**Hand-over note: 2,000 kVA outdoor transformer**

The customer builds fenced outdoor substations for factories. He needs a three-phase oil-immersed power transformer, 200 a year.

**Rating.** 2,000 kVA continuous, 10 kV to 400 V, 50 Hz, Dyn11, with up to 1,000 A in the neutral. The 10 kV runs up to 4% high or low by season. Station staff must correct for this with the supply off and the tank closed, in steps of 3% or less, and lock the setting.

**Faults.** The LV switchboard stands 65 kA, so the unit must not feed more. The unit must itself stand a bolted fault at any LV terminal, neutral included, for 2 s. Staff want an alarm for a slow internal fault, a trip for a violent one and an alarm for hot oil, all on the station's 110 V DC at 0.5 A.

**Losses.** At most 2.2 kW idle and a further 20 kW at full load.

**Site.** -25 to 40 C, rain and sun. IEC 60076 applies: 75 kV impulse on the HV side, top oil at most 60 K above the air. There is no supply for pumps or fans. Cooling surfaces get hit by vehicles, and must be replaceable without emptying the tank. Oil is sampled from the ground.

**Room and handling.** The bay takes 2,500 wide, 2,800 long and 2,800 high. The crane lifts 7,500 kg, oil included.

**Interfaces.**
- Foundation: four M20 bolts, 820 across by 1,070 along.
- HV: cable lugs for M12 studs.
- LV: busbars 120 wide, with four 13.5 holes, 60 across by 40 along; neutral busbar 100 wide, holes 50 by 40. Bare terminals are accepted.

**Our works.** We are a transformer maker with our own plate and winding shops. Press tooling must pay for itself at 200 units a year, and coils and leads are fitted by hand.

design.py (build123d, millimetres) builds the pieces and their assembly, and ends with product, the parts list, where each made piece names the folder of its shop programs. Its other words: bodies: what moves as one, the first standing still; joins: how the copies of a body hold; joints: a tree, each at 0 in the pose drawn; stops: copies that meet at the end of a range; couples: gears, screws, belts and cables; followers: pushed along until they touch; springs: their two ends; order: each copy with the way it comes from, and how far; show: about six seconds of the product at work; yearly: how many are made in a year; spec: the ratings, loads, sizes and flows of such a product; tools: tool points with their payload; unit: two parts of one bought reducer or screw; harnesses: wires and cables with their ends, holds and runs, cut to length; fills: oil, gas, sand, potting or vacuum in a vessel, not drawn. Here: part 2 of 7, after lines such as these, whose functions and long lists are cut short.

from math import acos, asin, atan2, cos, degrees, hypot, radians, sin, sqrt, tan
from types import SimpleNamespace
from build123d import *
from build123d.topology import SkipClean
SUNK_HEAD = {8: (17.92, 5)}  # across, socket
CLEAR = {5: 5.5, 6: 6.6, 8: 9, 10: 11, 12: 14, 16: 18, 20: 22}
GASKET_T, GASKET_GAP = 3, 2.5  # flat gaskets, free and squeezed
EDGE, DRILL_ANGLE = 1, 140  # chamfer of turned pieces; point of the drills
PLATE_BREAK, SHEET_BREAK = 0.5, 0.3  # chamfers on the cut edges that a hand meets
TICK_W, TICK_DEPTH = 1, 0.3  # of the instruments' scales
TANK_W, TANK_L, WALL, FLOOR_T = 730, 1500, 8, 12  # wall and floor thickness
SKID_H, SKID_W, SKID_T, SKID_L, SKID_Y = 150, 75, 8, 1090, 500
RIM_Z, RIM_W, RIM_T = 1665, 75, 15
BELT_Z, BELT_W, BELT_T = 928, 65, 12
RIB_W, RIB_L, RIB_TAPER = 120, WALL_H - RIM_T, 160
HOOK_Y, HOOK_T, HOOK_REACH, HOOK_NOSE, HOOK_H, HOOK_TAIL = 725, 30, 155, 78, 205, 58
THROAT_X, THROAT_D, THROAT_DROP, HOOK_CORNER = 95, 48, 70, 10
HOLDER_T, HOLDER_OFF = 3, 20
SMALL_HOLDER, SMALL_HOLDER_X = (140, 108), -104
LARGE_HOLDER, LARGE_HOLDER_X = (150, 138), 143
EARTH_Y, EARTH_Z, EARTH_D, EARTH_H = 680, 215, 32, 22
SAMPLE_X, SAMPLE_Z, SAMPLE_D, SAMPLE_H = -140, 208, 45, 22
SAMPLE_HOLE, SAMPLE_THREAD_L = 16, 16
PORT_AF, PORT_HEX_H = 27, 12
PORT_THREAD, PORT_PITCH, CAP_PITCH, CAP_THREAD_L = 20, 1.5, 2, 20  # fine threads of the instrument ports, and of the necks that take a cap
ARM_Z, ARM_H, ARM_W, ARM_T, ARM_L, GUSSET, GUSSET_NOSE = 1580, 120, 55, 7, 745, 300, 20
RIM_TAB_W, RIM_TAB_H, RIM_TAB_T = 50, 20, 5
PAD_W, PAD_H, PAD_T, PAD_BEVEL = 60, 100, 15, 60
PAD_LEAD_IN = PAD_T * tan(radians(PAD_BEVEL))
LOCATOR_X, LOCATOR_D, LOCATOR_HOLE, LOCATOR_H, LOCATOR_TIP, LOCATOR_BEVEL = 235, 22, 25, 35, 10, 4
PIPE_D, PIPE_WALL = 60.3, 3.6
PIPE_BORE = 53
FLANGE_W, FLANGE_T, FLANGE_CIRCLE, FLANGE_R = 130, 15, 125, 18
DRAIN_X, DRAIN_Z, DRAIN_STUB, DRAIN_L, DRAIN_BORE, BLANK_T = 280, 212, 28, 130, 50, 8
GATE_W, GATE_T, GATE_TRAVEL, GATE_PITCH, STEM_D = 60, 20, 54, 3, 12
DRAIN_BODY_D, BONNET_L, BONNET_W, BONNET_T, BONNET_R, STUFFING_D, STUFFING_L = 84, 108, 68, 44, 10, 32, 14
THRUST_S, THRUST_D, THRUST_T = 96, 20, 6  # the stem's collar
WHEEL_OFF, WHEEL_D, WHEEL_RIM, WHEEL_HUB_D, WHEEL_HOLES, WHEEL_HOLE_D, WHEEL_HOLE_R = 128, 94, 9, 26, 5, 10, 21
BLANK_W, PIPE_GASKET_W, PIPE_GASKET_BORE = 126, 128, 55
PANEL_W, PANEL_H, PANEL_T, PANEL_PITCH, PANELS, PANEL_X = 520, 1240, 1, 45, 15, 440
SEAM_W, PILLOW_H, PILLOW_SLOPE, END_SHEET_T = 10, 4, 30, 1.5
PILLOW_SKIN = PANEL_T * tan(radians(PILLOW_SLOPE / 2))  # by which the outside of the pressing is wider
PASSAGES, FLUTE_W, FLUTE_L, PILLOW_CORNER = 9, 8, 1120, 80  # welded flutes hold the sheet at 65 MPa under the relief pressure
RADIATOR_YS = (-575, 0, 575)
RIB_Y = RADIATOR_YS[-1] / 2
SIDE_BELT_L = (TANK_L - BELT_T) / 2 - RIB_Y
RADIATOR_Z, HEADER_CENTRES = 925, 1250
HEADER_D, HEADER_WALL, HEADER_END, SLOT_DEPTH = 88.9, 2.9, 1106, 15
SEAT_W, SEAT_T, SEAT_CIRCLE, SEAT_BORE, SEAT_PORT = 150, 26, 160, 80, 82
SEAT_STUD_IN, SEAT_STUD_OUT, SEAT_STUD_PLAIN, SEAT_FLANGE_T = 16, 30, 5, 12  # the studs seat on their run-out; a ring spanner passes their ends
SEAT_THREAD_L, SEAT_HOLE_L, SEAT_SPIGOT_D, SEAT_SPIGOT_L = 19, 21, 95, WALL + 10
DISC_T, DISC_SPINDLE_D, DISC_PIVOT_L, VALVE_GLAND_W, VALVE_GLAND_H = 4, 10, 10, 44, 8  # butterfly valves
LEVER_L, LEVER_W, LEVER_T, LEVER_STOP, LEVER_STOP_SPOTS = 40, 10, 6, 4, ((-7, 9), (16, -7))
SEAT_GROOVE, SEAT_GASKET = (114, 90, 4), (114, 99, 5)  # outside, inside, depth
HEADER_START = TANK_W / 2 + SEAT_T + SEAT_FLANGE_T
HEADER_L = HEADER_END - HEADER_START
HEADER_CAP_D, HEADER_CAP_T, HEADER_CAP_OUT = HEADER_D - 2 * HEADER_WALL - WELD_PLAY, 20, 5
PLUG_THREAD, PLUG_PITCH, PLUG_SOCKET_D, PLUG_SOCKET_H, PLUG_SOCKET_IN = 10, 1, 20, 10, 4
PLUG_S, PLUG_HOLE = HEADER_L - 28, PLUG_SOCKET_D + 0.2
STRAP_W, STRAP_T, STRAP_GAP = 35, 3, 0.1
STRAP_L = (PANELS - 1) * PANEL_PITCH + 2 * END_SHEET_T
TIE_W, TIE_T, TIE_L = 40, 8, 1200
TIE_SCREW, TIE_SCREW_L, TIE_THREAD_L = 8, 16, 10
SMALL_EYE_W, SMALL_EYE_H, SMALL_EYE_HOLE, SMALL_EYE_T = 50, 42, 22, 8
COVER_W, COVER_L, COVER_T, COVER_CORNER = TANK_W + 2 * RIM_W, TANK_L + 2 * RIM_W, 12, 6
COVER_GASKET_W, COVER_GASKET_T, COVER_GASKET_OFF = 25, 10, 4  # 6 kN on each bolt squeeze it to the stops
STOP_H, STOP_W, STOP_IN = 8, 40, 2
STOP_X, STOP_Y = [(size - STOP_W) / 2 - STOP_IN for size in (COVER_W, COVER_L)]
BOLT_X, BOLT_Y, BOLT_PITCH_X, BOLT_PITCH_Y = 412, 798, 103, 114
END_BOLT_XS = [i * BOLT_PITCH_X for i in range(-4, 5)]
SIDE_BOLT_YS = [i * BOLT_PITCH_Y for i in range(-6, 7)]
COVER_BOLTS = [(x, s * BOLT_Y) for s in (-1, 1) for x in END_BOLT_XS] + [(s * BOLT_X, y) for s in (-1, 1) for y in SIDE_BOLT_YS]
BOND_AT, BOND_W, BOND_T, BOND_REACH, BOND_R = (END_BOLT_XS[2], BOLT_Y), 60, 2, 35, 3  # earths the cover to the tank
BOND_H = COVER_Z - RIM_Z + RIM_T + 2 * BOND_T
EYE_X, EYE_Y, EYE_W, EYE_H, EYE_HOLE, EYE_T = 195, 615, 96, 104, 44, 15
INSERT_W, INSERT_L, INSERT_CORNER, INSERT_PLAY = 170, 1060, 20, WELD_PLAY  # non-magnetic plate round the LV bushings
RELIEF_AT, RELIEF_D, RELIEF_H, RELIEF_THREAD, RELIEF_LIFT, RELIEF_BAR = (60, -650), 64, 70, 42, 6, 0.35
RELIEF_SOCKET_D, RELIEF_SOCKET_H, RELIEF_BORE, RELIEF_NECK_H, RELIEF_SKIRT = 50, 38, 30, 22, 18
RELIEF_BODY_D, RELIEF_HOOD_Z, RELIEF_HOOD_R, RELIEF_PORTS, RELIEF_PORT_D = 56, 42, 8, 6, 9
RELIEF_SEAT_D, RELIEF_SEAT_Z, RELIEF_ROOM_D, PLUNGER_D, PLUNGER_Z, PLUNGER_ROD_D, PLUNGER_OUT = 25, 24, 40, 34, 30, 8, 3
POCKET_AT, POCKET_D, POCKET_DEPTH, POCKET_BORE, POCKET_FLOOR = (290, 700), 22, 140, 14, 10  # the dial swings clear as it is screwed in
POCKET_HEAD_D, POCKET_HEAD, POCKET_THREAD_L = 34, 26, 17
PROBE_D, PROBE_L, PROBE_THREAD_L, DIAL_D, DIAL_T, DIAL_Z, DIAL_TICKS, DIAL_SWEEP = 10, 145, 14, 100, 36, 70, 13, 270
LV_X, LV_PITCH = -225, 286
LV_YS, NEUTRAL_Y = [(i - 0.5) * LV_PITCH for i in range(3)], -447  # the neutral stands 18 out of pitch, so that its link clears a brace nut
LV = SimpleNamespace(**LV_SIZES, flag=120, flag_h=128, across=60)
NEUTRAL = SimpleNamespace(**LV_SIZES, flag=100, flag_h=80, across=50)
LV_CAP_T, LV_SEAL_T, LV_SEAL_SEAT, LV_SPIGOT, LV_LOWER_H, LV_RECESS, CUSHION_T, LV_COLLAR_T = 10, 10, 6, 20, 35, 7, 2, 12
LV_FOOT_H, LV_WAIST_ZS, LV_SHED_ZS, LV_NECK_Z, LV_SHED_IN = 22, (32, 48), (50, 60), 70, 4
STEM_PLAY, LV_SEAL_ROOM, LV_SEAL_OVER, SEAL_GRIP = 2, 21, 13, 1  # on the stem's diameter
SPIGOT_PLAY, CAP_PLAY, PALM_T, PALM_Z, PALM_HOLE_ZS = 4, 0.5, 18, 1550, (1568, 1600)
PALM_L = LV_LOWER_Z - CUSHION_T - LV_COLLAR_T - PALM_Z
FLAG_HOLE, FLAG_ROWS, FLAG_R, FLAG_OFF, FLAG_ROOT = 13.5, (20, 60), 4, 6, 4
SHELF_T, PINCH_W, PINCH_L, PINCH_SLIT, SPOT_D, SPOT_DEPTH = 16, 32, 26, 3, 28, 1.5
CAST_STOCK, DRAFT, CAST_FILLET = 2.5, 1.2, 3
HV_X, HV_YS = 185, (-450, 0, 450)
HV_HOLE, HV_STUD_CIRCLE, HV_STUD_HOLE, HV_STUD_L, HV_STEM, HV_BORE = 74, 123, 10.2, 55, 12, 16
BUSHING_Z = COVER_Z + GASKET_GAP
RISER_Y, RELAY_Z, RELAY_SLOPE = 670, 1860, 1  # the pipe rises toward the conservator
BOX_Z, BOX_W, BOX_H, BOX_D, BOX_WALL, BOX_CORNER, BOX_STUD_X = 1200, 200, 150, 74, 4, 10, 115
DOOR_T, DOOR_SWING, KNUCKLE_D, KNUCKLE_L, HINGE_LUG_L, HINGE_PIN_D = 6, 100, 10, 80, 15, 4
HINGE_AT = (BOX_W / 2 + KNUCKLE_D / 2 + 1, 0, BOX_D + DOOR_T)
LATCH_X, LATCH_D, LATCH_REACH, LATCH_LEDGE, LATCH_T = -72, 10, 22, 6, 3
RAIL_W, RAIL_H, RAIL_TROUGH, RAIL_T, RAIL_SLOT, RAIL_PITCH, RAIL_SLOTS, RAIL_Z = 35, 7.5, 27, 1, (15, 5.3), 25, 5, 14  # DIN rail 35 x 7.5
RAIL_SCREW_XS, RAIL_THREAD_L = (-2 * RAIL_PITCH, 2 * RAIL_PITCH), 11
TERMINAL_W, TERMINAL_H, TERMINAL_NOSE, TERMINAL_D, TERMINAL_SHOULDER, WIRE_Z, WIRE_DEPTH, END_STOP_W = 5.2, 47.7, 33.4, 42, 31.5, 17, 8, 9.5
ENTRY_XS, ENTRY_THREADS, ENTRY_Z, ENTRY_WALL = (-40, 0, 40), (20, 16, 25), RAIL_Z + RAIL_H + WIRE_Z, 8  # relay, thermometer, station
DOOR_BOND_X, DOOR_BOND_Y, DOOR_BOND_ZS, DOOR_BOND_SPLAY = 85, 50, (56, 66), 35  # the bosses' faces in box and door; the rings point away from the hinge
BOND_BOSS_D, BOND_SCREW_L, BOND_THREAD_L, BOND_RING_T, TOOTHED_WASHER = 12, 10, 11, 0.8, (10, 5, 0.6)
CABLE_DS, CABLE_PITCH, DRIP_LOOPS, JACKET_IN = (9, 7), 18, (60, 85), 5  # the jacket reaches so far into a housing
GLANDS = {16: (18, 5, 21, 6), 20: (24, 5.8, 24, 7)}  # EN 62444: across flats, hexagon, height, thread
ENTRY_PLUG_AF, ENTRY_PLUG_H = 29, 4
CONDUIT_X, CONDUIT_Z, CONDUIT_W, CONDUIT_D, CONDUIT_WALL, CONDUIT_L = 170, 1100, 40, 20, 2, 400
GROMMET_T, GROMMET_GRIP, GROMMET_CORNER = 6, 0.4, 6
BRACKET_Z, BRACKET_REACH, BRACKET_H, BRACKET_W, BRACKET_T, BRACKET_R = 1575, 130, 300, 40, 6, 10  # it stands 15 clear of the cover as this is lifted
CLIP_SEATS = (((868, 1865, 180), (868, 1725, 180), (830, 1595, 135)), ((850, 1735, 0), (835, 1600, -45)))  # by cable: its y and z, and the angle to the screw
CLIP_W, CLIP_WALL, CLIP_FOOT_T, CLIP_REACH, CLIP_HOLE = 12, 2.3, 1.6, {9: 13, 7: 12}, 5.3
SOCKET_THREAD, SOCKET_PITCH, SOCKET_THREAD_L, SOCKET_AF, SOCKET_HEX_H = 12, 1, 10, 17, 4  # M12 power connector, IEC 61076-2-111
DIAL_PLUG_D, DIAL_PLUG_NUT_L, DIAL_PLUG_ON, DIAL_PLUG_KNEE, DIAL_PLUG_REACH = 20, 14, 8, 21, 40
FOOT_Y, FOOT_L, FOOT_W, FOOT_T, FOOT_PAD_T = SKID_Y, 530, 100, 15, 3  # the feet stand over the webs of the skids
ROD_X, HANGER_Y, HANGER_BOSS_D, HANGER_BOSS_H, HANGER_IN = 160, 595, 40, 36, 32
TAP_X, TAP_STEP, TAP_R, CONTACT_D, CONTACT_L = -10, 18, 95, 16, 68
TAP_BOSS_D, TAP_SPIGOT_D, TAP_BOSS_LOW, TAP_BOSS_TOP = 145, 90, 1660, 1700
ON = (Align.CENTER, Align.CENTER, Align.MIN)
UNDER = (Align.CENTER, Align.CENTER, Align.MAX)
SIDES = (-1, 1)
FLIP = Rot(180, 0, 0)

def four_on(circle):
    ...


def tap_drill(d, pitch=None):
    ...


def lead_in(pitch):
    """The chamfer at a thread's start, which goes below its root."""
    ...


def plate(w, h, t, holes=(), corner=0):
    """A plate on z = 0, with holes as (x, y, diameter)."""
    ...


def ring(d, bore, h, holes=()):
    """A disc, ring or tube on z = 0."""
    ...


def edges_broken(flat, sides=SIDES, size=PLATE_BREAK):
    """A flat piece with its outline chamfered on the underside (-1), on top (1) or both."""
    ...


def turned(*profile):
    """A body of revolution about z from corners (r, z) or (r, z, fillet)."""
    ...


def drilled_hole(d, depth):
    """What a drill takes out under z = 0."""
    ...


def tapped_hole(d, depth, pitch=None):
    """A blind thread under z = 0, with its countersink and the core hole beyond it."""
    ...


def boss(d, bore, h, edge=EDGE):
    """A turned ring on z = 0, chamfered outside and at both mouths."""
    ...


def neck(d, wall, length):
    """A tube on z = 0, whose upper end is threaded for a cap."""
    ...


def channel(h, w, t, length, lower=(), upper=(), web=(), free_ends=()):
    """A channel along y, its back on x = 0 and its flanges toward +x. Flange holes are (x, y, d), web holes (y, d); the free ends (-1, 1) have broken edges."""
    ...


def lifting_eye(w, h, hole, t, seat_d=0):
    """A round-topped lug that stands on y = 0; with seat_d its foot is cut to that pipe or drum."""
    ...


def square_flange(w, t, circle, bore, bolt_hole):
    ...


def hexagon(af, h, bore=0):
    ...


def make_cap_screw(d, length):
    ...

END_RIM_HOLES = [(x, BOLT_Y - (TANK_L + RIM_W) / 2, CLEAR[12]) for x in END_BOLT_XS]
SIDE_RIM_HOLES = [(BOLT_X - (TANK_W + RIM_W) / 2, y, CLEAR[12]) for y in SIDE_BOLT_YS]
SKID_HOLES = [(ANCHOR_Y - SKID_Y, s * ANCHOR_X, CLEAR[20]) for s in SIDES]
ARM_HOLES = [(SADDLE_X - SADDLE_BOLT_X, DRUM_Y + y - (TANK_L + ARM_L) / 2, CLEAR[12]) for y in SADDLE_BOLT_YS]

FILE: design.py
def make_end_rim():
    with BuildPart() as part:
        add(plate(COVER_W, RIM_W, RIM_T, END_RIM_HOLES))
        chamfer(part.faces().filter_by(Plane.YZ).edges(), PLATE_BREAK)
    return part.part


def make_side_rim():
    return plate(RIM_W, TANK_L, RIM_T, SIDE_RIM_HOLES)


def make_end_stiffener():
    return plate(TANK_W + 2 * BELT_W, BELT_W, BELT_T)


def make_side_stiffener():
    """The belt from a rib to the tank's corner."""
    return plate(BELT_W, SIDE_BELT_L, BELT_T)


def make_middle_stiffener():
    """The belt between two ribs"""
    return plate(BELT_W, 2 * RIB_Y - BELT_T, BELT_T)


def make_tank_rib():
    """Stands on the side wall between two radiators, unbroken from floor to rim"""
    with BuildPart() as part:
        with BuildSketch():
            Polygon((0, 0), (RIB_W, 0), (RIB_W, RIB_L / 2 - RIB_TAPER), (BELT_W, RIB_L / 2), (0, RIB_L / 2), align=None)
            mirror(about=Plane.XZ)
        extrude(amount=BELT_T / 2, both=True)
        chamfer(part.edges().filter_by(Plane.XY).filter_by(lambda e: e.center().X > EDGE and e.center().Y < RIB_L / 2 - EDGE), PLATE_BREAK)  # all but the seams
    return part.part


def make_rim_tab():
    """Hangs under the front rim between two bolts, with an eye for a seal wire."""
    return plate(RIM_TAB_W, RIM_TAB_H, RIM_TAB_T, [(0, 0, CLEAR[8])])


def make_stay_pad():
    """Welded inside the side wall; its bevel leads a stay in as the active part is lowered"""
    with BuildPart() as part:
        with BuildSketch(Plane.YZ):
            Polygon((-PAD_H / 2, 0), (PAD_H / 2, 0), (PAD_H / 2 - PAD_LEAD_IN, PAD_T), (-PAD_H / 2, PAD_T), align=None)
        extrude(amount=PAD_W / 2, both=True)
    return part.part


def make_skid():
    return channel(SKID_H, SKID_W, SKID_T, SKID_L, lower=SKID_HOLES, free_ends=SIDES)


def make_lifting_hook():
    """Hangs under the rim; the sling lies in its throat."""
    with BuildPart() as part:
        with BuildSketch() as outline:
            Polygon((0, 0), (0, -HOOK_H), (HOOK_TAIL, -HOOK_H), (THROAT_X - THROAT_D / 2, -THROAT_DROP), (THROAT_X + THROAT_D / 2, -THROAT_DROP),
                    (THROAT_X + THROAT_D / 2, -HOOK_NOSE), (HOOK_REACH, -HOOK_NOSE), (HOOK_REACH, 0), align=None)
            fillet(outline.vertices().group_by(Axis.X)[-1], HOOK_CORNER)
            with Locations((THROAT_X, -THROAT_DROP)):
                Circle(THROAT_D / 2, mode=Mode.SUBTRACT)
        extrude(amount=HOOK_T / 2, both=True)
    return part.part


def plate_holder(w, h):
    """Sheet folded to a shallow bridge, which holds a rating plate off the warm wall."""
    with BuildPart() as part:
        with BuildSketch(Plane.YZ):
            RectangleRounded(h, 2 * HOLDER_OFF, 2 * HOLDER_T)
            RectangleRounded(h - 2 * HOLDER_T, 2 * (HOLDER_OFF - HOLDER_T), HOLDER_T, mode=Mode.SUBTRACT)
        extrude(amount=w / 2, both=True)
        split(bisect_by=Plane.XY)
    return part.part


def make_small_plate_holder():
    return plate_holder(*SMALL_HOLDER)


def make_large_plate_holder():
    return plate_holder(*LARGE_HOLDER)


def make_earth_boss():
    return boss(EARTH_D, 12, EARTH_H)


def make_sampling_socket():
    return boss(SAMPLE_D, PORT_THREAD, SAMPLE_H)


def make_sampling_valve():
    """Drawn shut: its bore ends at the seat."""
    body, cone, tip, nozzle, bore, seat = 22, 28, 42, 6, 3, 10
    with BuildPart() as part:
        add(hexagon(PORT_AF, PORT_HEX_H))
        add(turned((0, -SAMPLE_THREAD_L), (PORT_THREAD / 2, -SAMPLE_THREAD_L), (PORT_THREAD / 2, body), (nozzle, cone), (nozzle, tip), (0, tip)))
        with Locations((0, 0, seat)):
            Cylinder(bore, seat + SAMPLE_THREAD_L, align=UNDER, mode=Mode.SUBTRACT)
    return part.part


def make_locating_pin():
    """Its foot is bevelled, so that the weld stays inside the core foot's hole"""
    r = LOCATOR_D / 2
    return turned((0, 0), (r - LOCATOR_BEVEL, 0), (r, LOCATOR_BEVEL), (r, FOOT_T), (LOCATOR_TIP / 2, LOCATOR_H), (0, LOCATOR_H))


def make_left_arm():
    return channel(ARM_H, ARM_W, ARM_T, ARM_L, upper=ARM_HOLES, free_ends=[1])


def make_right_arm():
    with BuildPart() as part:
        add(make_left_arm())
        mirror(about=Plane.YZ, mode=Mode.REPLACE)
    return part.part


def make_arm_gusset():
    with BuildPart() as part:
        with BuildSketch():
            Polygon((0, 0), (0, -GUSSET), (GUSSET_NOSE, -GUSSET), (GUSSET, -GUSSET_NOSE), (GUSSET, 0), align=None)
        extrude(amount=WALL / 2, both=True)
    return part.part


# ---------------------------------------------------------------- Terminal box

HINGE = Plane(origin=HINGE_AT, x_dir=(1, 0, 0), z_dir=(0, -1, 0))


def make_terminal_box():
    """Back on z = 0, with two fixing ears, a pad for the rail, three tapped entries underneath, an earthing boss, hinge lugs and a ledge for the latch."""
    with BuildPart() as part:
        add(plate(2 * BOX_STUD_X + 24, 40, BOX_WALL, [(s * BOX_STUD_X, 0, CLEAR[12]) for s in SIDES], 6))
        add(plate(BOX_W, BOX_H, BOX_D, corner=BOX_CORNER))
        with Locations((0, (ENTRY_WALL - BOX_WALL) / 2, BOX_WALL)):
            add(plate(BOX_W - 2 * BOX_WALL, BOX_H - BOX_WALL - ENTRY_WALL, BOX_D, corner=BOX_CORNER - BOX_WALL), mode=Mode.SUBTRACT)
        add(plate(RAIL_SLOTS * RAIL_PITCH, RAIL_TROUGH, RAIL_Z, corner=BOX_WALL))
        with Locations(*[(x, 0, RAIL_Z) for x in RAIL_SCREW_XS]):
            Cylinder(2.5, RAIL_THREAD_L, align=UNDER, mode=Mode.SUBTRACT)
        for x, d in zip(ENTRY_XS, ENTRY_THREADS):
            with Locations((x, (ENTRY_WALL - BOX_H) / 2, ENTRY_Z)):
                Cylinder(d / 2, ENTRY_WALL, rotation=(90, 0, 0), mode=Mode.SUBTRACT)
        with Locations((DOOR_BOND_X, -DOOR_BOND_Y, DOOR_BOND_ZS[0])):
            Cylinder(BOND_BOSS_D / 2, DOOR_BOND_ZS[0], align=UNDER)
            Box(BOX_W / 2 - DOOR_BOND_X, BOND_BOSS_D, DOOR_BOND_ZS[0], align=(Align.MIN, Align.CENTER, Align.MAX))
            Cylinder(2.5, BOND_THREAD_L, align=UNDER, mode=Mode.SUBTRACT)
        with Locations((2 * BOX_WALL - BOX_W / 2, 0, BOX_D)):
            Box(2 * BOX_WALL, 3 * LATCH_D, LATCH_LEDGE, align=UNDER)
        with BuildSketch(*[HINGE.offset(s * (KNUCKLE_L + HINGE_LUG_L) / 2) for s in SIDES]):
            Circle(KNUCKLE_D / 2)
            Polygon((-KNUCKLE_D / 2, 0), (-KNUCKLE_D / 2, -DOOR_T), (-KNUCKLE_D, -DOOR_T), (-KNUCKLE_D, -3 * KNUCKLE_D), (KNUCKLE_D / 2, -DOOR_T), (KNUCKLE_D / 2, 0), align=None)
        extrude(amount=HINGE_LUG_L / 2, both=True)
        with Locations(HINGE):
            Cylinder(HINGE_PIN_D / 2, KNUCKLE_L)
    return part.part


def make_box_door():
    """In the box's own frame, with an earthing boss inside; its seal is foamed in."""
    with BuildPart() as part:
        with Locations((0, 0, BOX_D)):
            add(plate(BOX_W, BOX_H, DOOR_T, [(LATCH_X, 0, LATCH_D)], BOX_CORNER))
        chamfer(part.faces().sort_by(Axis.Z)[-1].outer_wire().edges(), EDGE)
        with BuildSketch(HINGE):
            Circle(KNUCKLE_D / 2)
            Rectangle(KNUCKLE_D, KNUCKLE_D / 2, align=(Align.MAX, Align.MAX))
            Circle(HINGE_PIN_D / 2 + 0.05, mode=Mode.SUBTRACT)
        extrude(amount=KNUCKLE_L / 2 - 0.1, both=True)
        with Locations((DOOR_BOND_X, DOOR_BOND_Y, DOOR_BOND_ZS[1])):
            Cylinder(BOND_BOSS_D / 2, BOX_D - DOOR_BOND_ZS[1], align=ON)
            Cylinder(2.5, BOND_THREAD_L, align=ON, mode=Mode.SUBTRACT)
    return part.part


def make_box_latch():
    """A quarter-turn wing on the door's face at z = 0; its tongue points to -x, behind the ledge."""
    grip = DOOR_T + LATCH_LEDGE
    with BuildPart() as part:
        add(turned((0, -grip), (8, -grip), (8, -DOOR_T - 0.1), (LATCH_D / 2 - 0.05, -DOOR_T - 0.1), (LATCH_D / 2 - 0.05, 0), (14, 0), (14, 5, 2), (0, 5)))
        with BuildSketch(Plane.XY.offset(-grip)):
            with Locations((8 - (LATCH_REACH + 8) / 2, 0)):
                SlotOverall(LATCH_REACH + 8, 16)
        extrude(amount=-LATCH_T)
        with BuildSketch(Plane.XY.offset(5)):
            SlotOverall(36, 6, rotation=90)
        extrude(amount=16)
    return part.part


def make_terminal_rail():
    """Along x, its back on z = 0."""
    with BuildPart() as part:
        with BuildSketch(Plane.YZ):
            with Locations((0, RAIL_H)):
                Rectangle(RAIL_W, RAIL_T, align=(Align.CENTER, Align.MAX))
                Rectangle(RAIL_TROUGH, RAIL_H, align=(Align.CENTER, Align.MAX))
                Rectangle(RAIL_TROUGH - 2 * RAIL_T, RAIL_H - RAIL_T, align=(Align.CENTER, Align.MAX), mode=Mode.SUBTRACT)
        extrude(amount=RAIL_SLOTS * RAIL_PITCH / 2, both=True)
        with BuildSketch():
            with GridLocations(RAIL_PITCH, 0, RAIL_SLOTS, 1):
                SlotOverall(*RAIL_SLOT)
        extrude(amount=RAIL_T, mode=Mode.SUBTRACT)
    return part.part


def rail_block(w, depth):
    """A block with a DIN foot; z = 0 lies on the rail's lips."""
    hook, reach = 5.5, 1.5
    with BuildPart() as part:
        with Locations((0, 0, -hook)):
            Box(w, TERMINAL_H, depth + hook, align=ON)
        Box(w, RAIL_W - 2 * reach, hook, align=UNDER, mode=Mode.SUBTRACT)
        Box(w, RAIL_W + 0.2, RAIL_T + 0.2, align=UNDER, mode=Mode.SUBTRACT)
    return part.part


def make_rail_terminal():
    with BuildPart() as part:
        add(rail_block(TERMINAL_W, TERMINAL_SHOULDER))
        Box(TERMINAL_W, TERMINAL_NOSE, TERMINAL_D, align=ON)
        with Locations(*[(0, s * TERMINAL_H / 2, WIRE_Z) for s in SIDES]):
            Box(TERMINAL_W / 2, 2 * WIRE_DEPTH, WIRE_DEPTH, mode=Mode.SUBTRACT)
    return part.part


def make_end_stop():
    return rail_block(END_STOP_W, TERMINAL_SHOULDER - 4)


def make_bond_screw():
    """A socket screw on its captive toothed washer, drawn pressed flat on z = 0."""
    with BuildPart() as part:
        add(ring(*TOOTHED_WASHER))
        with Locations((0, 0, TOOTHED_WASHER[2])):
            add(make_cap_screw(5, BOND_SCREW_L))
    return part.part


def make_entry_plug():
    """Closes the entry for the station's cable."""
    with BuildPart() as part:
        add(hexagon(ENTRY_PLUG_AF, ENTRY_PLUG_H))
        Cylinder(ENTRY_THREADS[2] / 2, ENTRY_WALL, align=UNDER)
    return part.part


# ---------------------------------------------------------------- What holds the control cables

CLIP_SPOTS = [(y - TANK_L / 2 + CLIP_REACH[d] * cos(radians(a)), z - BRACKET_Z + CLIP_REACH[d] * sin(radians(a))) for d, seats in zip(CABLE_DS, CLIP_SEATS) for y, z, a in seats]


def make_cable_gland(d, cable_d):
    """Tightened on that cable; body, seal and dome nut are drawn as one"""
    af, hex_h, h, thread_l = GLANDS[d]
    with BuildPart() as part:
        add(turned((0, -thread_l), (d / 2, -thread_l), (d / 2, 0), ((af - EDGE) / 2, 0), ((af - EDGE) / 2, h, af / 4), (0, h)))
        with Locations((0, 0, 0), (0, 0, hex_h + 2 * EDGE)):
            add(hexagon(af, hex_h))
        Hole(cable_d / 2)
    return part.part


def make_cable_clip(cable_d):
    """A P-clip on z = 0, round a cable along y, with its screw toward +x; band and rubber liner are drawn as one"""
    reach, r = CLIP_REACH[cable_d], cable_d / 2 + CLIP_WALL
    with BuildPart() as part:
        with BuildSketch():
            Rectangle(reach, CLIP_W, align=(Align.MIN, Align.CENTER))
            with Locations((reach, 0)):
                Circle(CLIP_W / 2)
                Circle(CLIP_HOLE / 2, mode=Mode.SUBTRACT)
        extrude(amount=CLIP_FOOT_T)
        with BuildSketch(Plane.XZ):
            with Locations((0, r)):
                Circle(r)
                Circle(cable_d / 2, mode=Mode.SUBTRACT)
        extrude(amount=CLIP_W / 2, both=True)
    return part.part


def make_cable_bracket():
    """Its end at x = 0 is welded to the back wall. It stands on edge, and carries both cables round the rim, one on each face."""
    with BuildPart() as part:
        with BuildSketch() as outline:
            Rectangle(BRACKET_REACH, BRACKET_W, align=Align.MIN)
            with Locations((BRACKET_REACH - BRACKET_W, 0)):
                Rectangle(BRACKET_W, BRACKET_H, align=Align.MIN)
            fillet(outline.vertices().filter_by(lambda v: v.X > 0), BRACKET_R)
            with Locations(*CLIP_SPOTS):
                Circle(2.5, mode=Mode.SUBTRACT)
        extrude(amount=BRACKET_T)
    return part.part


def make_thermometer_plug():
    """Angled; the socket's end lies on z = 0, inside the coupling nut, and the cable leaves along +x."""
    r, nut_top = DIAL_PLUG_D / 2, DIAL_PLUG_NUT_L - DIAL_PLUG_ON
    with BuildPart() as part:
        add(turned((0, -DIAL_PLUG_ON), (r - EDGE, -DIAL_PLUG_ON), (r - EDGE, nut_top), (r, nut_top), (r, DIAL_PLUG_KNEE + r + EDGE, EDGE), (0, DIAL_PLUG_KNEE + r + EDGE)))
        Cylinder(SOCKET_THREAD / 2, DIAL_PLUG_ON, align=UNDER, mode=Mode.SUBTRACT)
        with Locations(Plane.YZ.shift_origin((0, 0, DIAL_PLUG_KNEE))):
            add(turned((0, 0), (r - EDGE, 0), (r - EDGE, DIAL_PLUG_REACH, 3), (0, DIAL_PLUG_REACH)))
    return part.part


def make_cable_conduit():
    with BuildPart() as part:
        with BuildSketch():
            RectangleRounded(CONDUIT_W, CONDUIT_D, 2 * CONDUIT_WALL)
            RectangleRounded(CONDUIT_W - 2 * CONDUIT_WALL, CONDUIT_D - 2 * CONDUIT_WALL, CONDUIT_WALL, mode=Mode.SUBTRACT)
        extrude(amount=CONDUIT_L)
    return part.part

def make_conduit_grommet():
    """Grips both cables and keeps them off the conduit's edge; water drains past its round corners."""
    w, h = (size - 2 * CONDUIT_WALL + GROMMET_GRIP for size in (CONDUIT_W, CONDUIT_D))
    return plate(w, h, GROMMET_T, [(s * CABLE_PITCH / 2, 0, d) for s, d in zip(SIDES, CABLE_DS)], GROMMET_CORNER)


# ---------------------------------------------------------------- Drain

def make_drain_stub():
    return ring(PIPE_D, PIPE_D - 2 * PIPE_WALL, DRAIN_STUB)


def make_pipe_flange():
    return square_flange(FLANGE_W, FLANGE_T, FLANGE_CIRCLE, PIPE_BORE, CLEAR[12])


def make_pipe_gasket():
    return square_flange(PIPE_GASKET_W, GASKET_T, FLANGE_CIRCLE, PIPE_GASKET_BORE, CLEAR[12])


def make_drain_blank():
    return square_flange(BLANK_W, BLANK_T, FLANGE_CIRCLE, 0, CLEAR[12])


def make_drain_valve():
    """Gate valve DN50: the bore along z, the bonnet toward -x."""
    bonnet = Plane(origin=(0, 0, 0), x_dir=(0, 1, 0), z_dir=(-1, 0, 0))
    with BuildPart() as part:
        with Locations((0, 0, -DRAIN_L / 2), (0, 0, DRAIN_L / 2 - FLANGE_T)):
            add(square_flange(FLANGE_W, FLANGE_T, FLANGE_CIRCLE, 0, CLEAR[12]))
        Cylinder(DRAIN_BODY_D / 2, DRAIN_L)
        with BuildSketch(bonnet):
            RectangleRounded(BONNET_W, BONNET_T, BONNET_R)
        extrude(amount=BONNET_L - STUFFING_L)
        with Locations(bonnet):
            Cylinder(STUFFING_D / 2, BONNET_L, align=ON)
            Cylinder(STEM_D / 2 + 0.05, BONNET_L, align=ON, mode=Mode.SUBTRACT)
        Cylinder(DRAIN_BORE / 2, DRAIN_L, mode=Mode.SUBTRACT)
        with Locations((-GATE_TRAVEL / 2, 0, 0)):
            Box(GATE_W + GATE_TRAVEL, GATE_W + 0.2, GATE_T + 0.1, mode=Mode.SUBTRACT)
        with Locations(bonnet.offset(THRUST_S)):
            Cylinder(THRUST_D / 2 + 0.1, THRUST_T + 0.2, mode=Mode.SUBTRACT)
    return part.part


def make_drain_gate():
    with BuildPart() as part:
        Box(GATE_W, GATE_W, GATE_T)
        with Locations(Plane.YZ.offset(-GATE_W / 2)):
            Cylinder(STEM_D / 2, GATE_W, align=ON, mode=Mode.SUBTRACT)
    return part.part


def make_drain_wheel():
    """Dished hand wheel on its non-rising stem; z runs from the valve's bore."""
    hub, rim, web, hub_low, in_gate = WHEEL_HUB_D / 2, WHEEL_D / 2 - WHEEL_RIM, 3, 14, 10
    with BuildPart() as part:
        with Locations((0, 0, THRUST_S)):
            Cylinder(THRUST_D / 2, THRUST_T)
        with Locations((0, 0, WHEEL_OFF)):
            Cylinder(STEM_D / 2, WHEEL_OFF - GATE_W / 2 + in_gate, align=UNDER)
            add(turned((0, -hub_low), (hub, -hub_low), (hub, -web - 2), (rim, -web), (rim, web), (hub, web - 2), (hub - 2, WHEEL_RIM), (0, WHEEL_RIM)))
            Torus(rim, WHEEL_RIM)
            with PolarLocations(WHEEL_HOLE_R, WHEEL_HOLES):
                Cylinder(WHEEL_HOLE_D / 2, 2 * WHEEL_RIM, mode=Mode.SUBTRACT)
    return part.part


# ---------------------------------------------------------------- Radiators

def pillow(grow):
    """The oil room of half an element, on z = 0: two manifolds, and passages between pressed flutes."""
    w, h = PANEL_W - 2 * SEAM_W, PANEL_H - 2 * SEAM_W
    run = PILLOW_H / tan(radians(PILLOW_SLOPE))
    with BuildPart() as part:
        with BuildSketch():
            RectangleRounded(w + 2 * grow, h + 2 * grow, PILLOW_CORNER + grow)
        extrude(amount=PILLOW_H, taper=90 - PILLOW_SLOPE)
        with BuildSketch(Plane(origin=(0, 0, PILLOW_H), x_dir=(1, 0, 0), z_dir=(0, 0, -1))):
            with GridLocations(w / PASSAGES, 0, PASSAGES - 1, 1):
                SlotOverall(FLUTE_L + 2 * (run - grow), FLUTE_W + 2 * (run - grow), rotation=90)
        extrude(amount=PILLOW_H, taper=90 - PILLOW_SLOPE, mode=Mode.SUBTRACT)
    return part.part


def element_sheet(t):
    """The edges on its outer side are broken; its underside lies on the element's other half."""
    return edges_broken(plate(PANEL_W, PANEL_H, t), sides=[1], size=SHEET_BREAK)


def make_element_half():
    with BuildPart() as part:
        add(element_sheet(PANEL_T))
        with Locations((0, 0, PANEL_T)):
            add(pillow(PILLOW_SKIN))
        add(pillow(0), mode=Mode.SUBTRACT)
        with GridLocations(0, HEADER_CENTRES, 1, 2):
            Hole(HEADER_D / 2)
    return part.part


def make_end_sheet():
    """The flat outer half of a radiator's first and last element."""
    with BuildPart() as part:
        add(element_sheet(END_SHEET_T))
        with GridLocations(0, HEADER_CENTRES, 1, 2):
            Hole(HEADER_D / 2)
    return part.part


def header_slots():
    """Where each element's slot begins and ends; the outer elements have one pressed half only."""
    middles = [PANEL_X - HEADER_START + i * PANEL_PITCH for i in range(PANELS)]
    return [(s - PILLOW_H * (s > middles[0]), s + PILLOW_H * (s < middles[-1])) for s in middles]


def make_header():
    """Along z from the flange. The side toward -y is left as lands between the elements' slots; the plug's socket is toward +y."""
    slot_floor = Plane.XZ.offset(HEADER_D / 2 - SLOT_DEPTH)
    edges = [0, *sum(header_slots(), ()), HEADER_L]
    end_chamfer = turned((HEADER_D / 2 - PLATE_BREAK, HEADER_L), (HEADER_D / 2 + EDGE, HEADER_L - PLATE_BREAK - EDGE), (HEADER_D / 2 + EDGE, HEADER_L))
    with BuildPart() as part:
        with BuildSketch() as section:
            Circle(HEADER_D / 2)
            Circle(HEADER_D / 2 - HEADER_WALL, mode=Mode.SUBTRACT)
        extrude(amount=HEADER_L)
        with Locations(Plane(origin=(0, 0, PLUG_S), z_dir=(0, 1, 0))):
            Cylinder(PLUG_HOLE / 2, HEADER_D, align=ON, mode=Mode.SUBTRACT)
        split(bisect_by=slot_floor, keep=Keep.BOTTOM)
        with SkipClean():  # each land keeps faces of its own
            for start, end in zip(edges[::2], edges[1::2]):
                extrude(Pos(0, 0, start) * section.face().split(slot_floor), amount=end - start, clean=False)
            add(end_chamfer, clean=False, mode=Mode.SUBTRACT)
    return part.part


def make_plug_socket():
    """The vent on an upper header, the drain under a lower one."""
    return boss(PLUG_SOCKET_D, PLUG_THREAD, PLUG_SOCKET_IN + PLUG_SOCKET_H)


def make_radiator_flange():
    return square_flange(SEAT_W, SEAT_FLANGE_T, SEAT_CIRCLE, SEAT_PORT, CLEAR[16])


def make_header_cap():
    """A plug that is welded into the header's bore; its blind thread takes the tie bar's screw."""
    with BuildPart() as part:
        Cylinder(HEADER_CAP_D / 2, HEADER_CAP_T, align=ON)
        with Locations((0, 0, HEADER_CAP_T)):
            add(tapped_hole(TIE_SCREW, TIE_THREAD_L), mode=Mode.SUBTRACT)
    return part.part


def make_radiator_strap():
    return plate(STRAP_L, STRAP_W, STRAP_T)


def make_radiator_eye():
    return lifting_eye(SMALL_EYE_W, SMALL_EYE_H, SMALL_EYE_HOLE, SMALL_EYE_T, HEADER_D)


def make_tie_bar():
    """Braces the radiators of one side. Its screws lie flush, and let each radiator come off alone."""
    with BuildPart() as part:
        Box(TIE_L, TIE_W, TIE_T, align=ON)
        with Locations(*[(y, 0, TIE_T) for y in RADIATOR_YS]):
            CounterSinkHole(CLEAR[TIE_SCREW] / 2, SUNK_HEAD[TIE_SCREW][0] / 2, counter_sink_angle=90)
    return part.part


def make_radiator_gasket():
    return ring(*SEAT_GASKET)


def butterfly_body(w, t, bore, holes=()):
    """A wafer valve on z = 0; its spindle runs along x to a gland with the lever's two stops."""
    spindle = Plane(origin=(0, 0, t / 2), x_dir=(0, 1, 0), z_dir=(1, 0, 0))
    with BuildPart() as part:
        add(plate(w, w, t, [(0, 0, bore), *holes], FLANGE_R))
        with Locations(spindle.offset(w / 2)):
            Box(VALVE_GLAND_W, t, VALVE_GLAND_H, align=ON)
            with Locations(*[(*spot, VALVE_GLAND_H) for spot in LEVER_STOP_SPOTS]):
                Box(LEVER_STOP, LEVER_STOP, LEVER_T, align=ON)
        with Locations(spindle.offset(-bore / 2 - DISC_PIVOT_L)):
            Cylinder(DISC_SPINDLE_D / 2, w + DISC_PIVOT_L, align=ON, mode=Mode.SUBTRACT)
    return part.part


def butterfly_disc(w, bore):
    """Disc, spindle along x and lever, drawn open: the lever points along the pipe."""
    with BuildPart() as part:
        Sphere(bore / 2 - 0.05, rotation=(90, 0, 0))
        Box(bore, DISC_T, bore, mode=Mode.INTERSECT)
        with Locations(Plane.YZ.offset(0.1 - bore / 2 - DISC_PIVOT_L)):
            Cylinder(DISC_SPINDLE_D / 2 - 0.03, (w + bore) / 2 + DISC_PIVOT_L + VALVE_GLAND_H + LEVER_T - EDGE, align=ON)
        with BuildSketch(Plane.YZ.offset(w / 2 + VALVE_GLAND_H)):
            with Locations((0, LEVER_L / 2)):
                SlotCenterToCenter(LEVER_L, LEVER_W, rotation=90)
        extrude(amount=LEVER_T)
    return part.part


def make_radiator_valve():
    """The radiator seat: DN80, four blind M16 on 160, with a groove for the gasket.
    Its spigot stands through the wall and is seal-welded inside, so that no oil gets behind the body"""
    with BuildPart() as part:
        add(butterfly_body(SEAT_W, SEAT_T, SEAT_BORE))
        with Locations(FLIP):
            add(ring(SEAT_SPIGOT_D, SEAT_BORE, SEAT_SPIGOT_L))
        with Locations((0, 0, SEAT_T - SEAT_GROOVE[2])):
            add(ring(*SEAT_GROOVE), mode=Mode.SUBTRACT)
        with Locations(*[(x, y, SEAT_T) for x, y in four_on(SEAT_CIRCLE)]):
            Cylinder(16 / 2, SEAT_THREAD_L, align=UNDER, mode=Mode.SUBTRACT)
            Cylinder(tap_drill(16) / 2, SEAT_HOLE_L, align=UNDER, mode=Mode.SUBTRACT)
    return part.part


def make_radiator_valve_disc():
    return butterfly_disc(SEAT_W, SEAT_BORE)


# ---------------------------------------------------------------- Cover

def make_cover():
    holes = [(x, y, CLEAR[12]) for x, y in COVER_BOLTS] + [(HV_X, y, HV_HOLE) for y in HV_YS]
    holes += [(HV_X + dx, y + dy, HV_STUD_HOLE) for y in HV_YS for dx, dy in four_on(HV_STUD_CIRCLE)]
    holes += [(TAP_X, 0, TAP_SPIGOT_D + 1), (0, RISER_Y, PIPE_BORE), (*RELIEF_AT, RELIEF_BORE), (*POCKET_AT, POCKET_D + 1)]
    with BuildPart() as part:
        add(edges_broken(plate(COVER_W, COVER_L, COVER_T, holes, COVER_CORNER)))
        with Locations((LV_X, 0, 0)):
            add(plate(INSERT_W, INSERT_L, COVER_T, corner=INSERT_CORNER), mode=Mode.SUBTRACT)
    return part.part


def make_bushing_plate():
    return plate(INSERT_W - INSERT_PLAY, INSERT_L - INSERT_PLAY, COVER_T, [(0, y, LV.hole) for y in (*LV_YS, NEUTRAL_Y)], INSERT_CORNER)


def make_cover_gasket():
    """A narrow frame inside the bolts, with room to bulge on both sides"""
    with BuildPart() as part:
        with BuildSketch():
            for off, mode in ((COVER_GASKET_OFF + COVER_GASKET_W, Mode.ADD), (COVER_GASKET_OFF, Mode.SUBTRACT)):
                RectangleRounded(TANK_W + 2 * off, TANK_L + 2 * off, off, mode=mode)
        extrude(amount=COVER_GASKET_T)
    return part.part


END_STOP_HOLES = [(x, BOLT_Y - STOP_Y, CLEAR[12]) for x in END_BOLT_XS]
SIDE_STOP_HOLES = [(BOLT_X - STOP_X, y, CLEAR[12]) for y in SIDE_BOLT_YS]


def make_end_gasket_stop():
    """The cover is bolted metal to metal on these bars, which also back the gasket against the oil's pressure."""
    return plate(2 * STOP_X + STOP_W, STOP_W, STOP_H, END_STOP_HOLES)


def make_side_gasket_stop():
    return plate(STOP_W, 2 * (STOP_Y - EDGE) - STOP_W, STOP_H, SIDE_STOP_HOLES)


def make_bonding_strap():
    """A copper clasp round the edge of cover and rim, under one of their bolts"""
    with BuildPart() as part:
        with BuildSketch(Plane.YZ):
            RectangleRounded(2 * BOND_REACH, BOND_H, BOND_R + BOND_T)
            RectangleRounded(2 * (BOND_REACH - BOND_T), BOND_H - 2 * BOND_T, BOND_R, mode=Mode.SUBTRACT)
        extrude(amount=BOND_W / 2, both=True)
        split(bisect_by=Plane.ZX.offset(-BOND_W / 2))
        Hole(CLEAR[12] / 2)
    return part.part


def make_cover_eye():
    return lifting_eye(EYE_W, EYE_H, EYE_HOLE, EYE_T)


def make_hanger_boss():
    return boss(HANGER_BOSS_D, 20, HANGER_BOSS_H)


def make_relief_socket():
    shoulder = RELIEF_SOCKET_H - RELIEF_NECK_H
    with BuildPart() as part:
        add(ring(RELIEF_SOCKET_D, RELIEF_BORE, shoulder))
        chamfer(part.edges().filter_by(GeomType.CIRCLE).group_by(SortBy.RADIUS)[-1], EDGE)
        add(neck(RELIEF_THREAD, (RELIEF_THREAD - RELIEF_BORE) / 2, RELIEF_SOCKET_H))
        with Locations((0, 0, shoulder)):
            add(ring(RELIEF_THREAD, RELIEF_THREAD - 2 * lead_in(CAP_PITCH), 2 * CAP_PITCH), mode=Mode.SUBTRACT)
    return part.part


def make_relief_gasket():
    return ring(RELIEF_THREAD - 2, RELIEF_BORE - 2, GASKET_T)


def make_relief_valve():
    """Screws onto its socket; oil that lifts the plunger leaves by the ports under the hood."""
    hood, body, room, seat, rod = (d / 2 for d in (RELIEF_D, RELIEF_BODY_D, RELIEF_ROOM_D, RELIEF_SEAT_D, PLUNGER_ROD_D))
    with BuildPart() as part:
        add(turned((RELIEF_THREAD / 2, 0), (body, 0), (body, RELIEF_HOOD_Z), (hood, RELIEF_HOOD_Z), (hood, RELIEF_H, RELIEF_HOOD_R), (rod, RELIEF_H),
                   (rod, PLUNGER_Z + RELIEF_LIFT), (room, PLUNGER_Z + RELIEF_LIFT), (room, RELIEF_SEAT_Z), (seat, RELIEF_SEAT_Z), (seat, RELIEF_SKIRT),
                   (RELIEF_THREAD / 2, RELIEF_SKIRT)))
        with Locations((0, 0, PLUNGER_Z)):
            with PolarLocations((body + room) / 2, RELIEF_PORTS):
                Cylinder(RELIEF_PORT_D / 2, 2 * (body - room), rotation=(0, 90, 0), mode=Mode.SUBTRACT)
    return part.part


def make_relief_plunger():
    rod, top = PLUNGER_ROD_D / 2 - 0.05, RELIEF_H + PLUNGER_OUT
    return turned((0, RELIEF_SEAT_Z), (PLUNGER_D / 2, RELIEF_SEAT_Z), (PLUNGER_D / 2, PLUNGER_Z), (rod, PLUNGER_Z), (rod, top), (0, top))


def make_thermometer_pocket():
    """A blind well in the top oil; z = 0 lies on the cover"""
    r, head = POCKET_D / 2, POCKET_HEAD_D / 2
    with BuildPart() as part:
        add(turned((0, -POCKET_DEPTH), (r - EDGE, -POCKET_DEPTH), (r, EDGE - POCKET_DEPTH), (r, 0), (head, 0), (head, POCKET_HEAD - EDGE),
                   (head - EDGE, POCKET_HEAD), (0, POCKET_HEAD)))
        with Locations((0, 0, POCKET_HEAD)):
            add(tapped_hole(PORT_THREAD, POCKET_THREAD_L, PORT_PITCH), mode=Mode.SUBTRACT)
            add(drilled_hole(POCKET_BORE, POCKET_HEAD + POCKET_DEPTH - POCKET_FLOOR), mode=Mode.SUBTRACT)
    return part.part


def make_thermometer():
    """The dial faces +y, with a tick every 10 K; the socket of its alarm contact points to -x"""
    dial, recess = Plane(origin=(0, DIAL_T / 2, DIAL_Z), x_dir=(0, 0, 1), z_dir=(0, 1, 0)), 4
    with BuildPart() as part:
        add(turned((0, -PROBE_L), (PROBE_D / 2, -PROBE_L), (PROBE_D / 2, -PROBE_THREAD_L), (PORT_THREAD / 2, -PROBE_THREAD_L), (PORT_THREAD / 2, DIAL_Z), (0, DIAL_Z)))
        add(hexagon(27, 12))
        with Locations(dial):
            Cylinder(DIAL_D / 2, DIAL_T, align=UNDER)
            Cylinder(DIAL_D / 2 - recess, recess, align=UNDER, mode=Mode.SUBTRACT)
        with Locations(dial.offset(-recess)):
            with PolarLocations(DIAL_D / 2 - 10, DIAL_TICKS, -DIAL_SWEEP / 2, DIAL_SWEEP, endpoint=True):
                Box(8, TICK_W, TICK_DEPTH, align=UNDER, mode=Mode.SUBTRACT)
            Cylinder(4, 2, align=ON)
            Box(DIAL_D / 2 - 15, 2, 1.5, rotation=(0, 0, 90), align=(Align.MIN, Align.CENTER, Align.MIN))
        with Locations(Plane(origin=(recess - DIAL_D / 2, 0, DIAL_Z), z_dir=(-1, 0, 0))):
            add(hexagon(SOCKET_AF, recess + SOCKET_HEX_H))
            Cylinder(SOCKET_THREAD / 2, recess + SOCKET_HEX_H + SOCKET_THREAD_L, align=ON)
    return part.part


# ---------------------------------------------------------------- Bushings

def lv_top(b):
    """Height of the cap's underside, on its cushion."""
    return BUSHING_Z + b.height + CUSHION_T


def palm_holes(b):
    return [(y, z) for z in PALM_HOLE_ZS for y in b.palm_ys]


def flag_z(b):
    return lv_top(b) + LV_CAP_T + b.nut_h + 2


def stem_length(b):
    return flag_z(b) + b.sleeve_h - 4 - PALM_Z


def stem_thread_length(b):
    """The thread runs out in the cap, above the seal."""
    return PALM_Z + stem_length(b) - lv_top(b) - 2


def flag_faces(b):
    return b.stem / 2 + FLAG_OFF, b.stem / 2 + FLAG_OFF + b.flag_t


def flag_holes(b):
    return [(s * b.across / 2, b.sleeve_h + b.flag_h - row) for s in SIDES for row in FLAG_ROWS]


def pinch_bolts(b):
    """Places (x, z) of the bolts that close a flag's sleeve."""
    return [(-(b.sleeve + PINCH_L) / 2, share * b.sleeve_h) for share in (0.25, 0.75)]


def lv_porcelain(b):
    """From the spigot in the cover up: foot, waist, one shed, and the neck with the seal's seat."""
    bore, seat, spigot = (b.stem + STEM_PLAY) / 2, (b.stem + LV_SEAL_ROOM) / 2, (b.hole - SPIGOT_PLAY) / 2
    waist, shed = b.neck / 2 - LV_SHED_IN, b.foot / 2 - LV_SHED_IN
    return turned((bore, -LV_SPIGOT), (spigot, -LV_SPIGOT), (spigot, 0), (b.foot / 2, 0), (b.foot / 2, LV_FOOT_H, 6), (waist, LV_WAIST_ZS[0], 5), (waist, LV_WAIST_ZS[1], 4),
                  (shed, LV_SHED_ZS[0], 3), (shed, LV_SHED_ZS[1], 4), (b.neck / 2, LV_NECK_Z, 6), (b.neck / 2, b.height, 3), (seat, b.height),
                  (seat, b.height - LV_SEAL_SEAT), (bore, b.height - LV_SEAL_SEAT))


def lv_lower_porcelain(b):
    """Its recess clears the upper porcelain's spigot"""
    bore, rim, floor = (b.stem + STEM_PLAY) / 2, (b.foot - LV_SHED_IN) / 2, LV_LOWER_H - LV_RECESS
    return turned((bore, 0), (rim, 0, 10), (rim, LV_LOWER_H), (b.hole / 2, LV_LOWER_H), (b.hole / 2, floor), (bore, floor))


def lv_stem_blank(b):
    r, collar, shoulder, top, lead = b.stem / 2, b.collar / 2, PALM_L + LV_COLLAR_T, stem_length(b), lead_in(b.pitch)
    return turned((0, 0), (collar - EDGE, 0), (collar, EDGE), (collar, shoulder - EDGE), (collar - EDGE, shoulder), (r, shoulder, 0.5),
                  (r, top - lead), (r - lead, top), (0, top))


def lv_stem(b):
    """From the palm's end: a flat palm for the flexible link, a collar, and the thread"""
    with BuildPart() as part:
        add(lv_stem_blank(b))
        with Locations(*[(s * (PALM_T + b.collar) / 2, 0, 0) for s in SIDES]):
            Box(b.collar, b.collar, PALM_L, align=ON, mode=Mode.SUBTRACT)
        with Locations(*[(0, y, z - PALM_Z) for y, z in palm_holes(b)]):
            Cylinder(FLAG_HOLE / 2, PALM_T, rotation=(0, 90, 0), mode=Mode.SUBTRACT)
    return part.part


def flag_blade(b):
    """The flag on its shelf, as cast; a cone blends the shelf into the sleeve."""
    inner, outer = [x + s * CAST_STOCK for x, s in zip(flag_faces(b), SIDES)]
    r, low, top, half = b.sleeve / 2, b.sleeve_h - SHELF_T, b.sleeve_h + b.flag_h + CAST_STOCK, b.flag / 2 + CAST_STOCK
    with BuildPart() as part:
        with BuildSketch(Plane.XZ) as section:
            Polygon((-5, low), (outer, low), (outer, top), (inner, top), (inner, b.sleeve_h), (-5, b.sleeve_h), align=None)
            fillet(section.vertices().sort_by_distance((inner, b.sleeve_h, 0))[0], CAST_FILLET)
        extrude(amount=half, both=True, taper=DRAFT)
        add(turned((0, low - CAST_FILLET), (r - 1, low - CAST_FILLET), (r + 1.5 * CAST_FILLET, low + CAST_FILLET), (0, low + CAST_FILLET)))
        with BuildSketch():
            edge = [(0, r - 2), (inner, half), (outer, half)]
            Polygon(*[(x, -y) for x, y in edge], *edge[::-1], align=None)
        extrude(amount=top, mode=Mode.INTERSECT)
    return part.part


def flag_casting(b):
    """Sleeve, pinch lug and flag, parted on y = 0, with stock on the foot and all round the flag."""
    lug_end = b.sleeve / 2 + PINCH_L
    with BuildPart() as part:
        with BuildSketch(Plane.XY.offset(-CAST_STOCK)) as plan:
            Circle(b.sleeve / 2)
            Rectangle(lug_end, PINCH_W + 2 * SPOT_DEPTH, align=(Align.MAX, Align.CENTER))
            fillet(plan.vertices().group_by(Axis.X)[1], 2 * CAST_FILLET)
        extrude(amount=b.sleeve_h + CAST_STOCK)
        with BuildSketch(Plane.XZ):
            with Locations((0, (b.sleeve_h - CAST_STOCK) / 2)):
                RectangleRounded(2 * lug_end, b.sleeve_h + CAST_STOCK, 10)
        extrude(amount=b.sleeve, both=True, taper=DRAFT, mode=Mode.INTERSECT)
        add(flag_blade(b))
    return part.part


def lv_flag(b):
    """A slit sleeve that screws onto the stem, with pinch lugs toward -x and the flag beside the bore."""
    inner, outer = flag_faces(b)
    with BuildPart() as part:
        add(flag_casting(b))
        with BuildSketch(Plane.YZ.offset(outer)) as outline:
            Rectangle(b.flag, b.sleeve_h + b.flag_h, align=(Align.CENTER, Align.MIN))
            fillet(outline.vertices().group_by(Axis.Y)[-1], FLAG_R)
            with Locations(*flag_holes(b)):
                Circle(FLAG_HOLE / 2, mode=Mode.SUBTRACT)
        extrude(amount=-2 * b.flag, mode=Mode.INTERSECT)
        with Locations((inner, 0, b.sleeve_h + FLAG_ROOT)):
            Box(inner, b.flag, b.flag_h, align=(Align.MAX, Align.CENTER, Align.MIN), mode=Mode.SUBTRACT)
        Hole(b.stem / 2)
        Box(b.flag, PINCH_SLIT, b.sleeve_h, align=(Align.MAX, Align.CENTER, Align.MIN), mode=Mode.SUBTRACT)
        with Locations(*[(x, 0, z) for x, z in pinch_bolts(b)]):
            Cylinder(CLEAR[10] / 2, PINCH_W, rotation=(90, 0, 0), mode=Mode.SUBTRACT)
        with Locations(*[(x, s * PINCH_W, z) for x, z in pinch_bolts(b) for s in SIDES]):
            Cylinder(SPOT_D / 2, PINCH_W, rotation=(90, 0, 0), mode=Mode.SUBTRACT)
    return part.part


def stem_nut(b):
    flat, corner, r = b.nut / 2 - 0.5, b.nut / sqrt(3) + 1, b.stem / 2
    drop = (corner - flat) * tan(radians(30))
    with BuildPart() as part:
        add(hexagon(b.nut, b.nut_h))
        add(turned((r + EDGE / 2, 0), (flat, 0), (corner, drop), (corner, b.nut_h - drop), (flat, b.nut_h), (r + EDGE / 2, b.nut_h),
                   (r, b.nut_h - EDGE / 2), (r, EDGE / 2)), mode=Mode.INTERSECT)
    return part.part


def make_lv_porcelain():
    return lv_porcelain(LV)


def make_lv_lower_porcelain():
    return lv_lower_porcelain(LV)


def make_lv_stem():
    return lv_stem(LV)


def make_lv_flag():
    return lv_flag(LV)


def make_neutral_flag():
    return lv_flag(NEUTRAL)


def make_lv_cap():
    return boss(LV.cap, LV.stem + CAP_PLAY, LV_CAP_T)


def make_lv_stem_nut():
    return stem_nut(LV)


def make_lv_seal():
    return ring(LV.stem + LV_SEAL_OVER, LV.stem - SEAL_GRIP, LV_SEAL_T)


def make_lv_gasket():
    return ring(LV.foot, LV.hole - SPIGOT_PLAY - 2, GASKET_T)


def make_lv_cushion():
    return ring(LV.foot, LV.hole - 0.5, CUSHION_T)


def make_lv_collar_cushion():
    """Keeps the stem's collar off the porcelain"""
    return ring(LV.collar, LV.stem + 1, CUSHION_T)


def make_lv_cap_cushion():
    """A hard washer that the seal centres: it passes the nut's 22 kN to the porcelain and its gasket, and limits the seal's squeeze"""
    return ring(LV.cap, LV.stem + LV_SEAL_OVER + SEAL_GRIP, CUSHION_T)
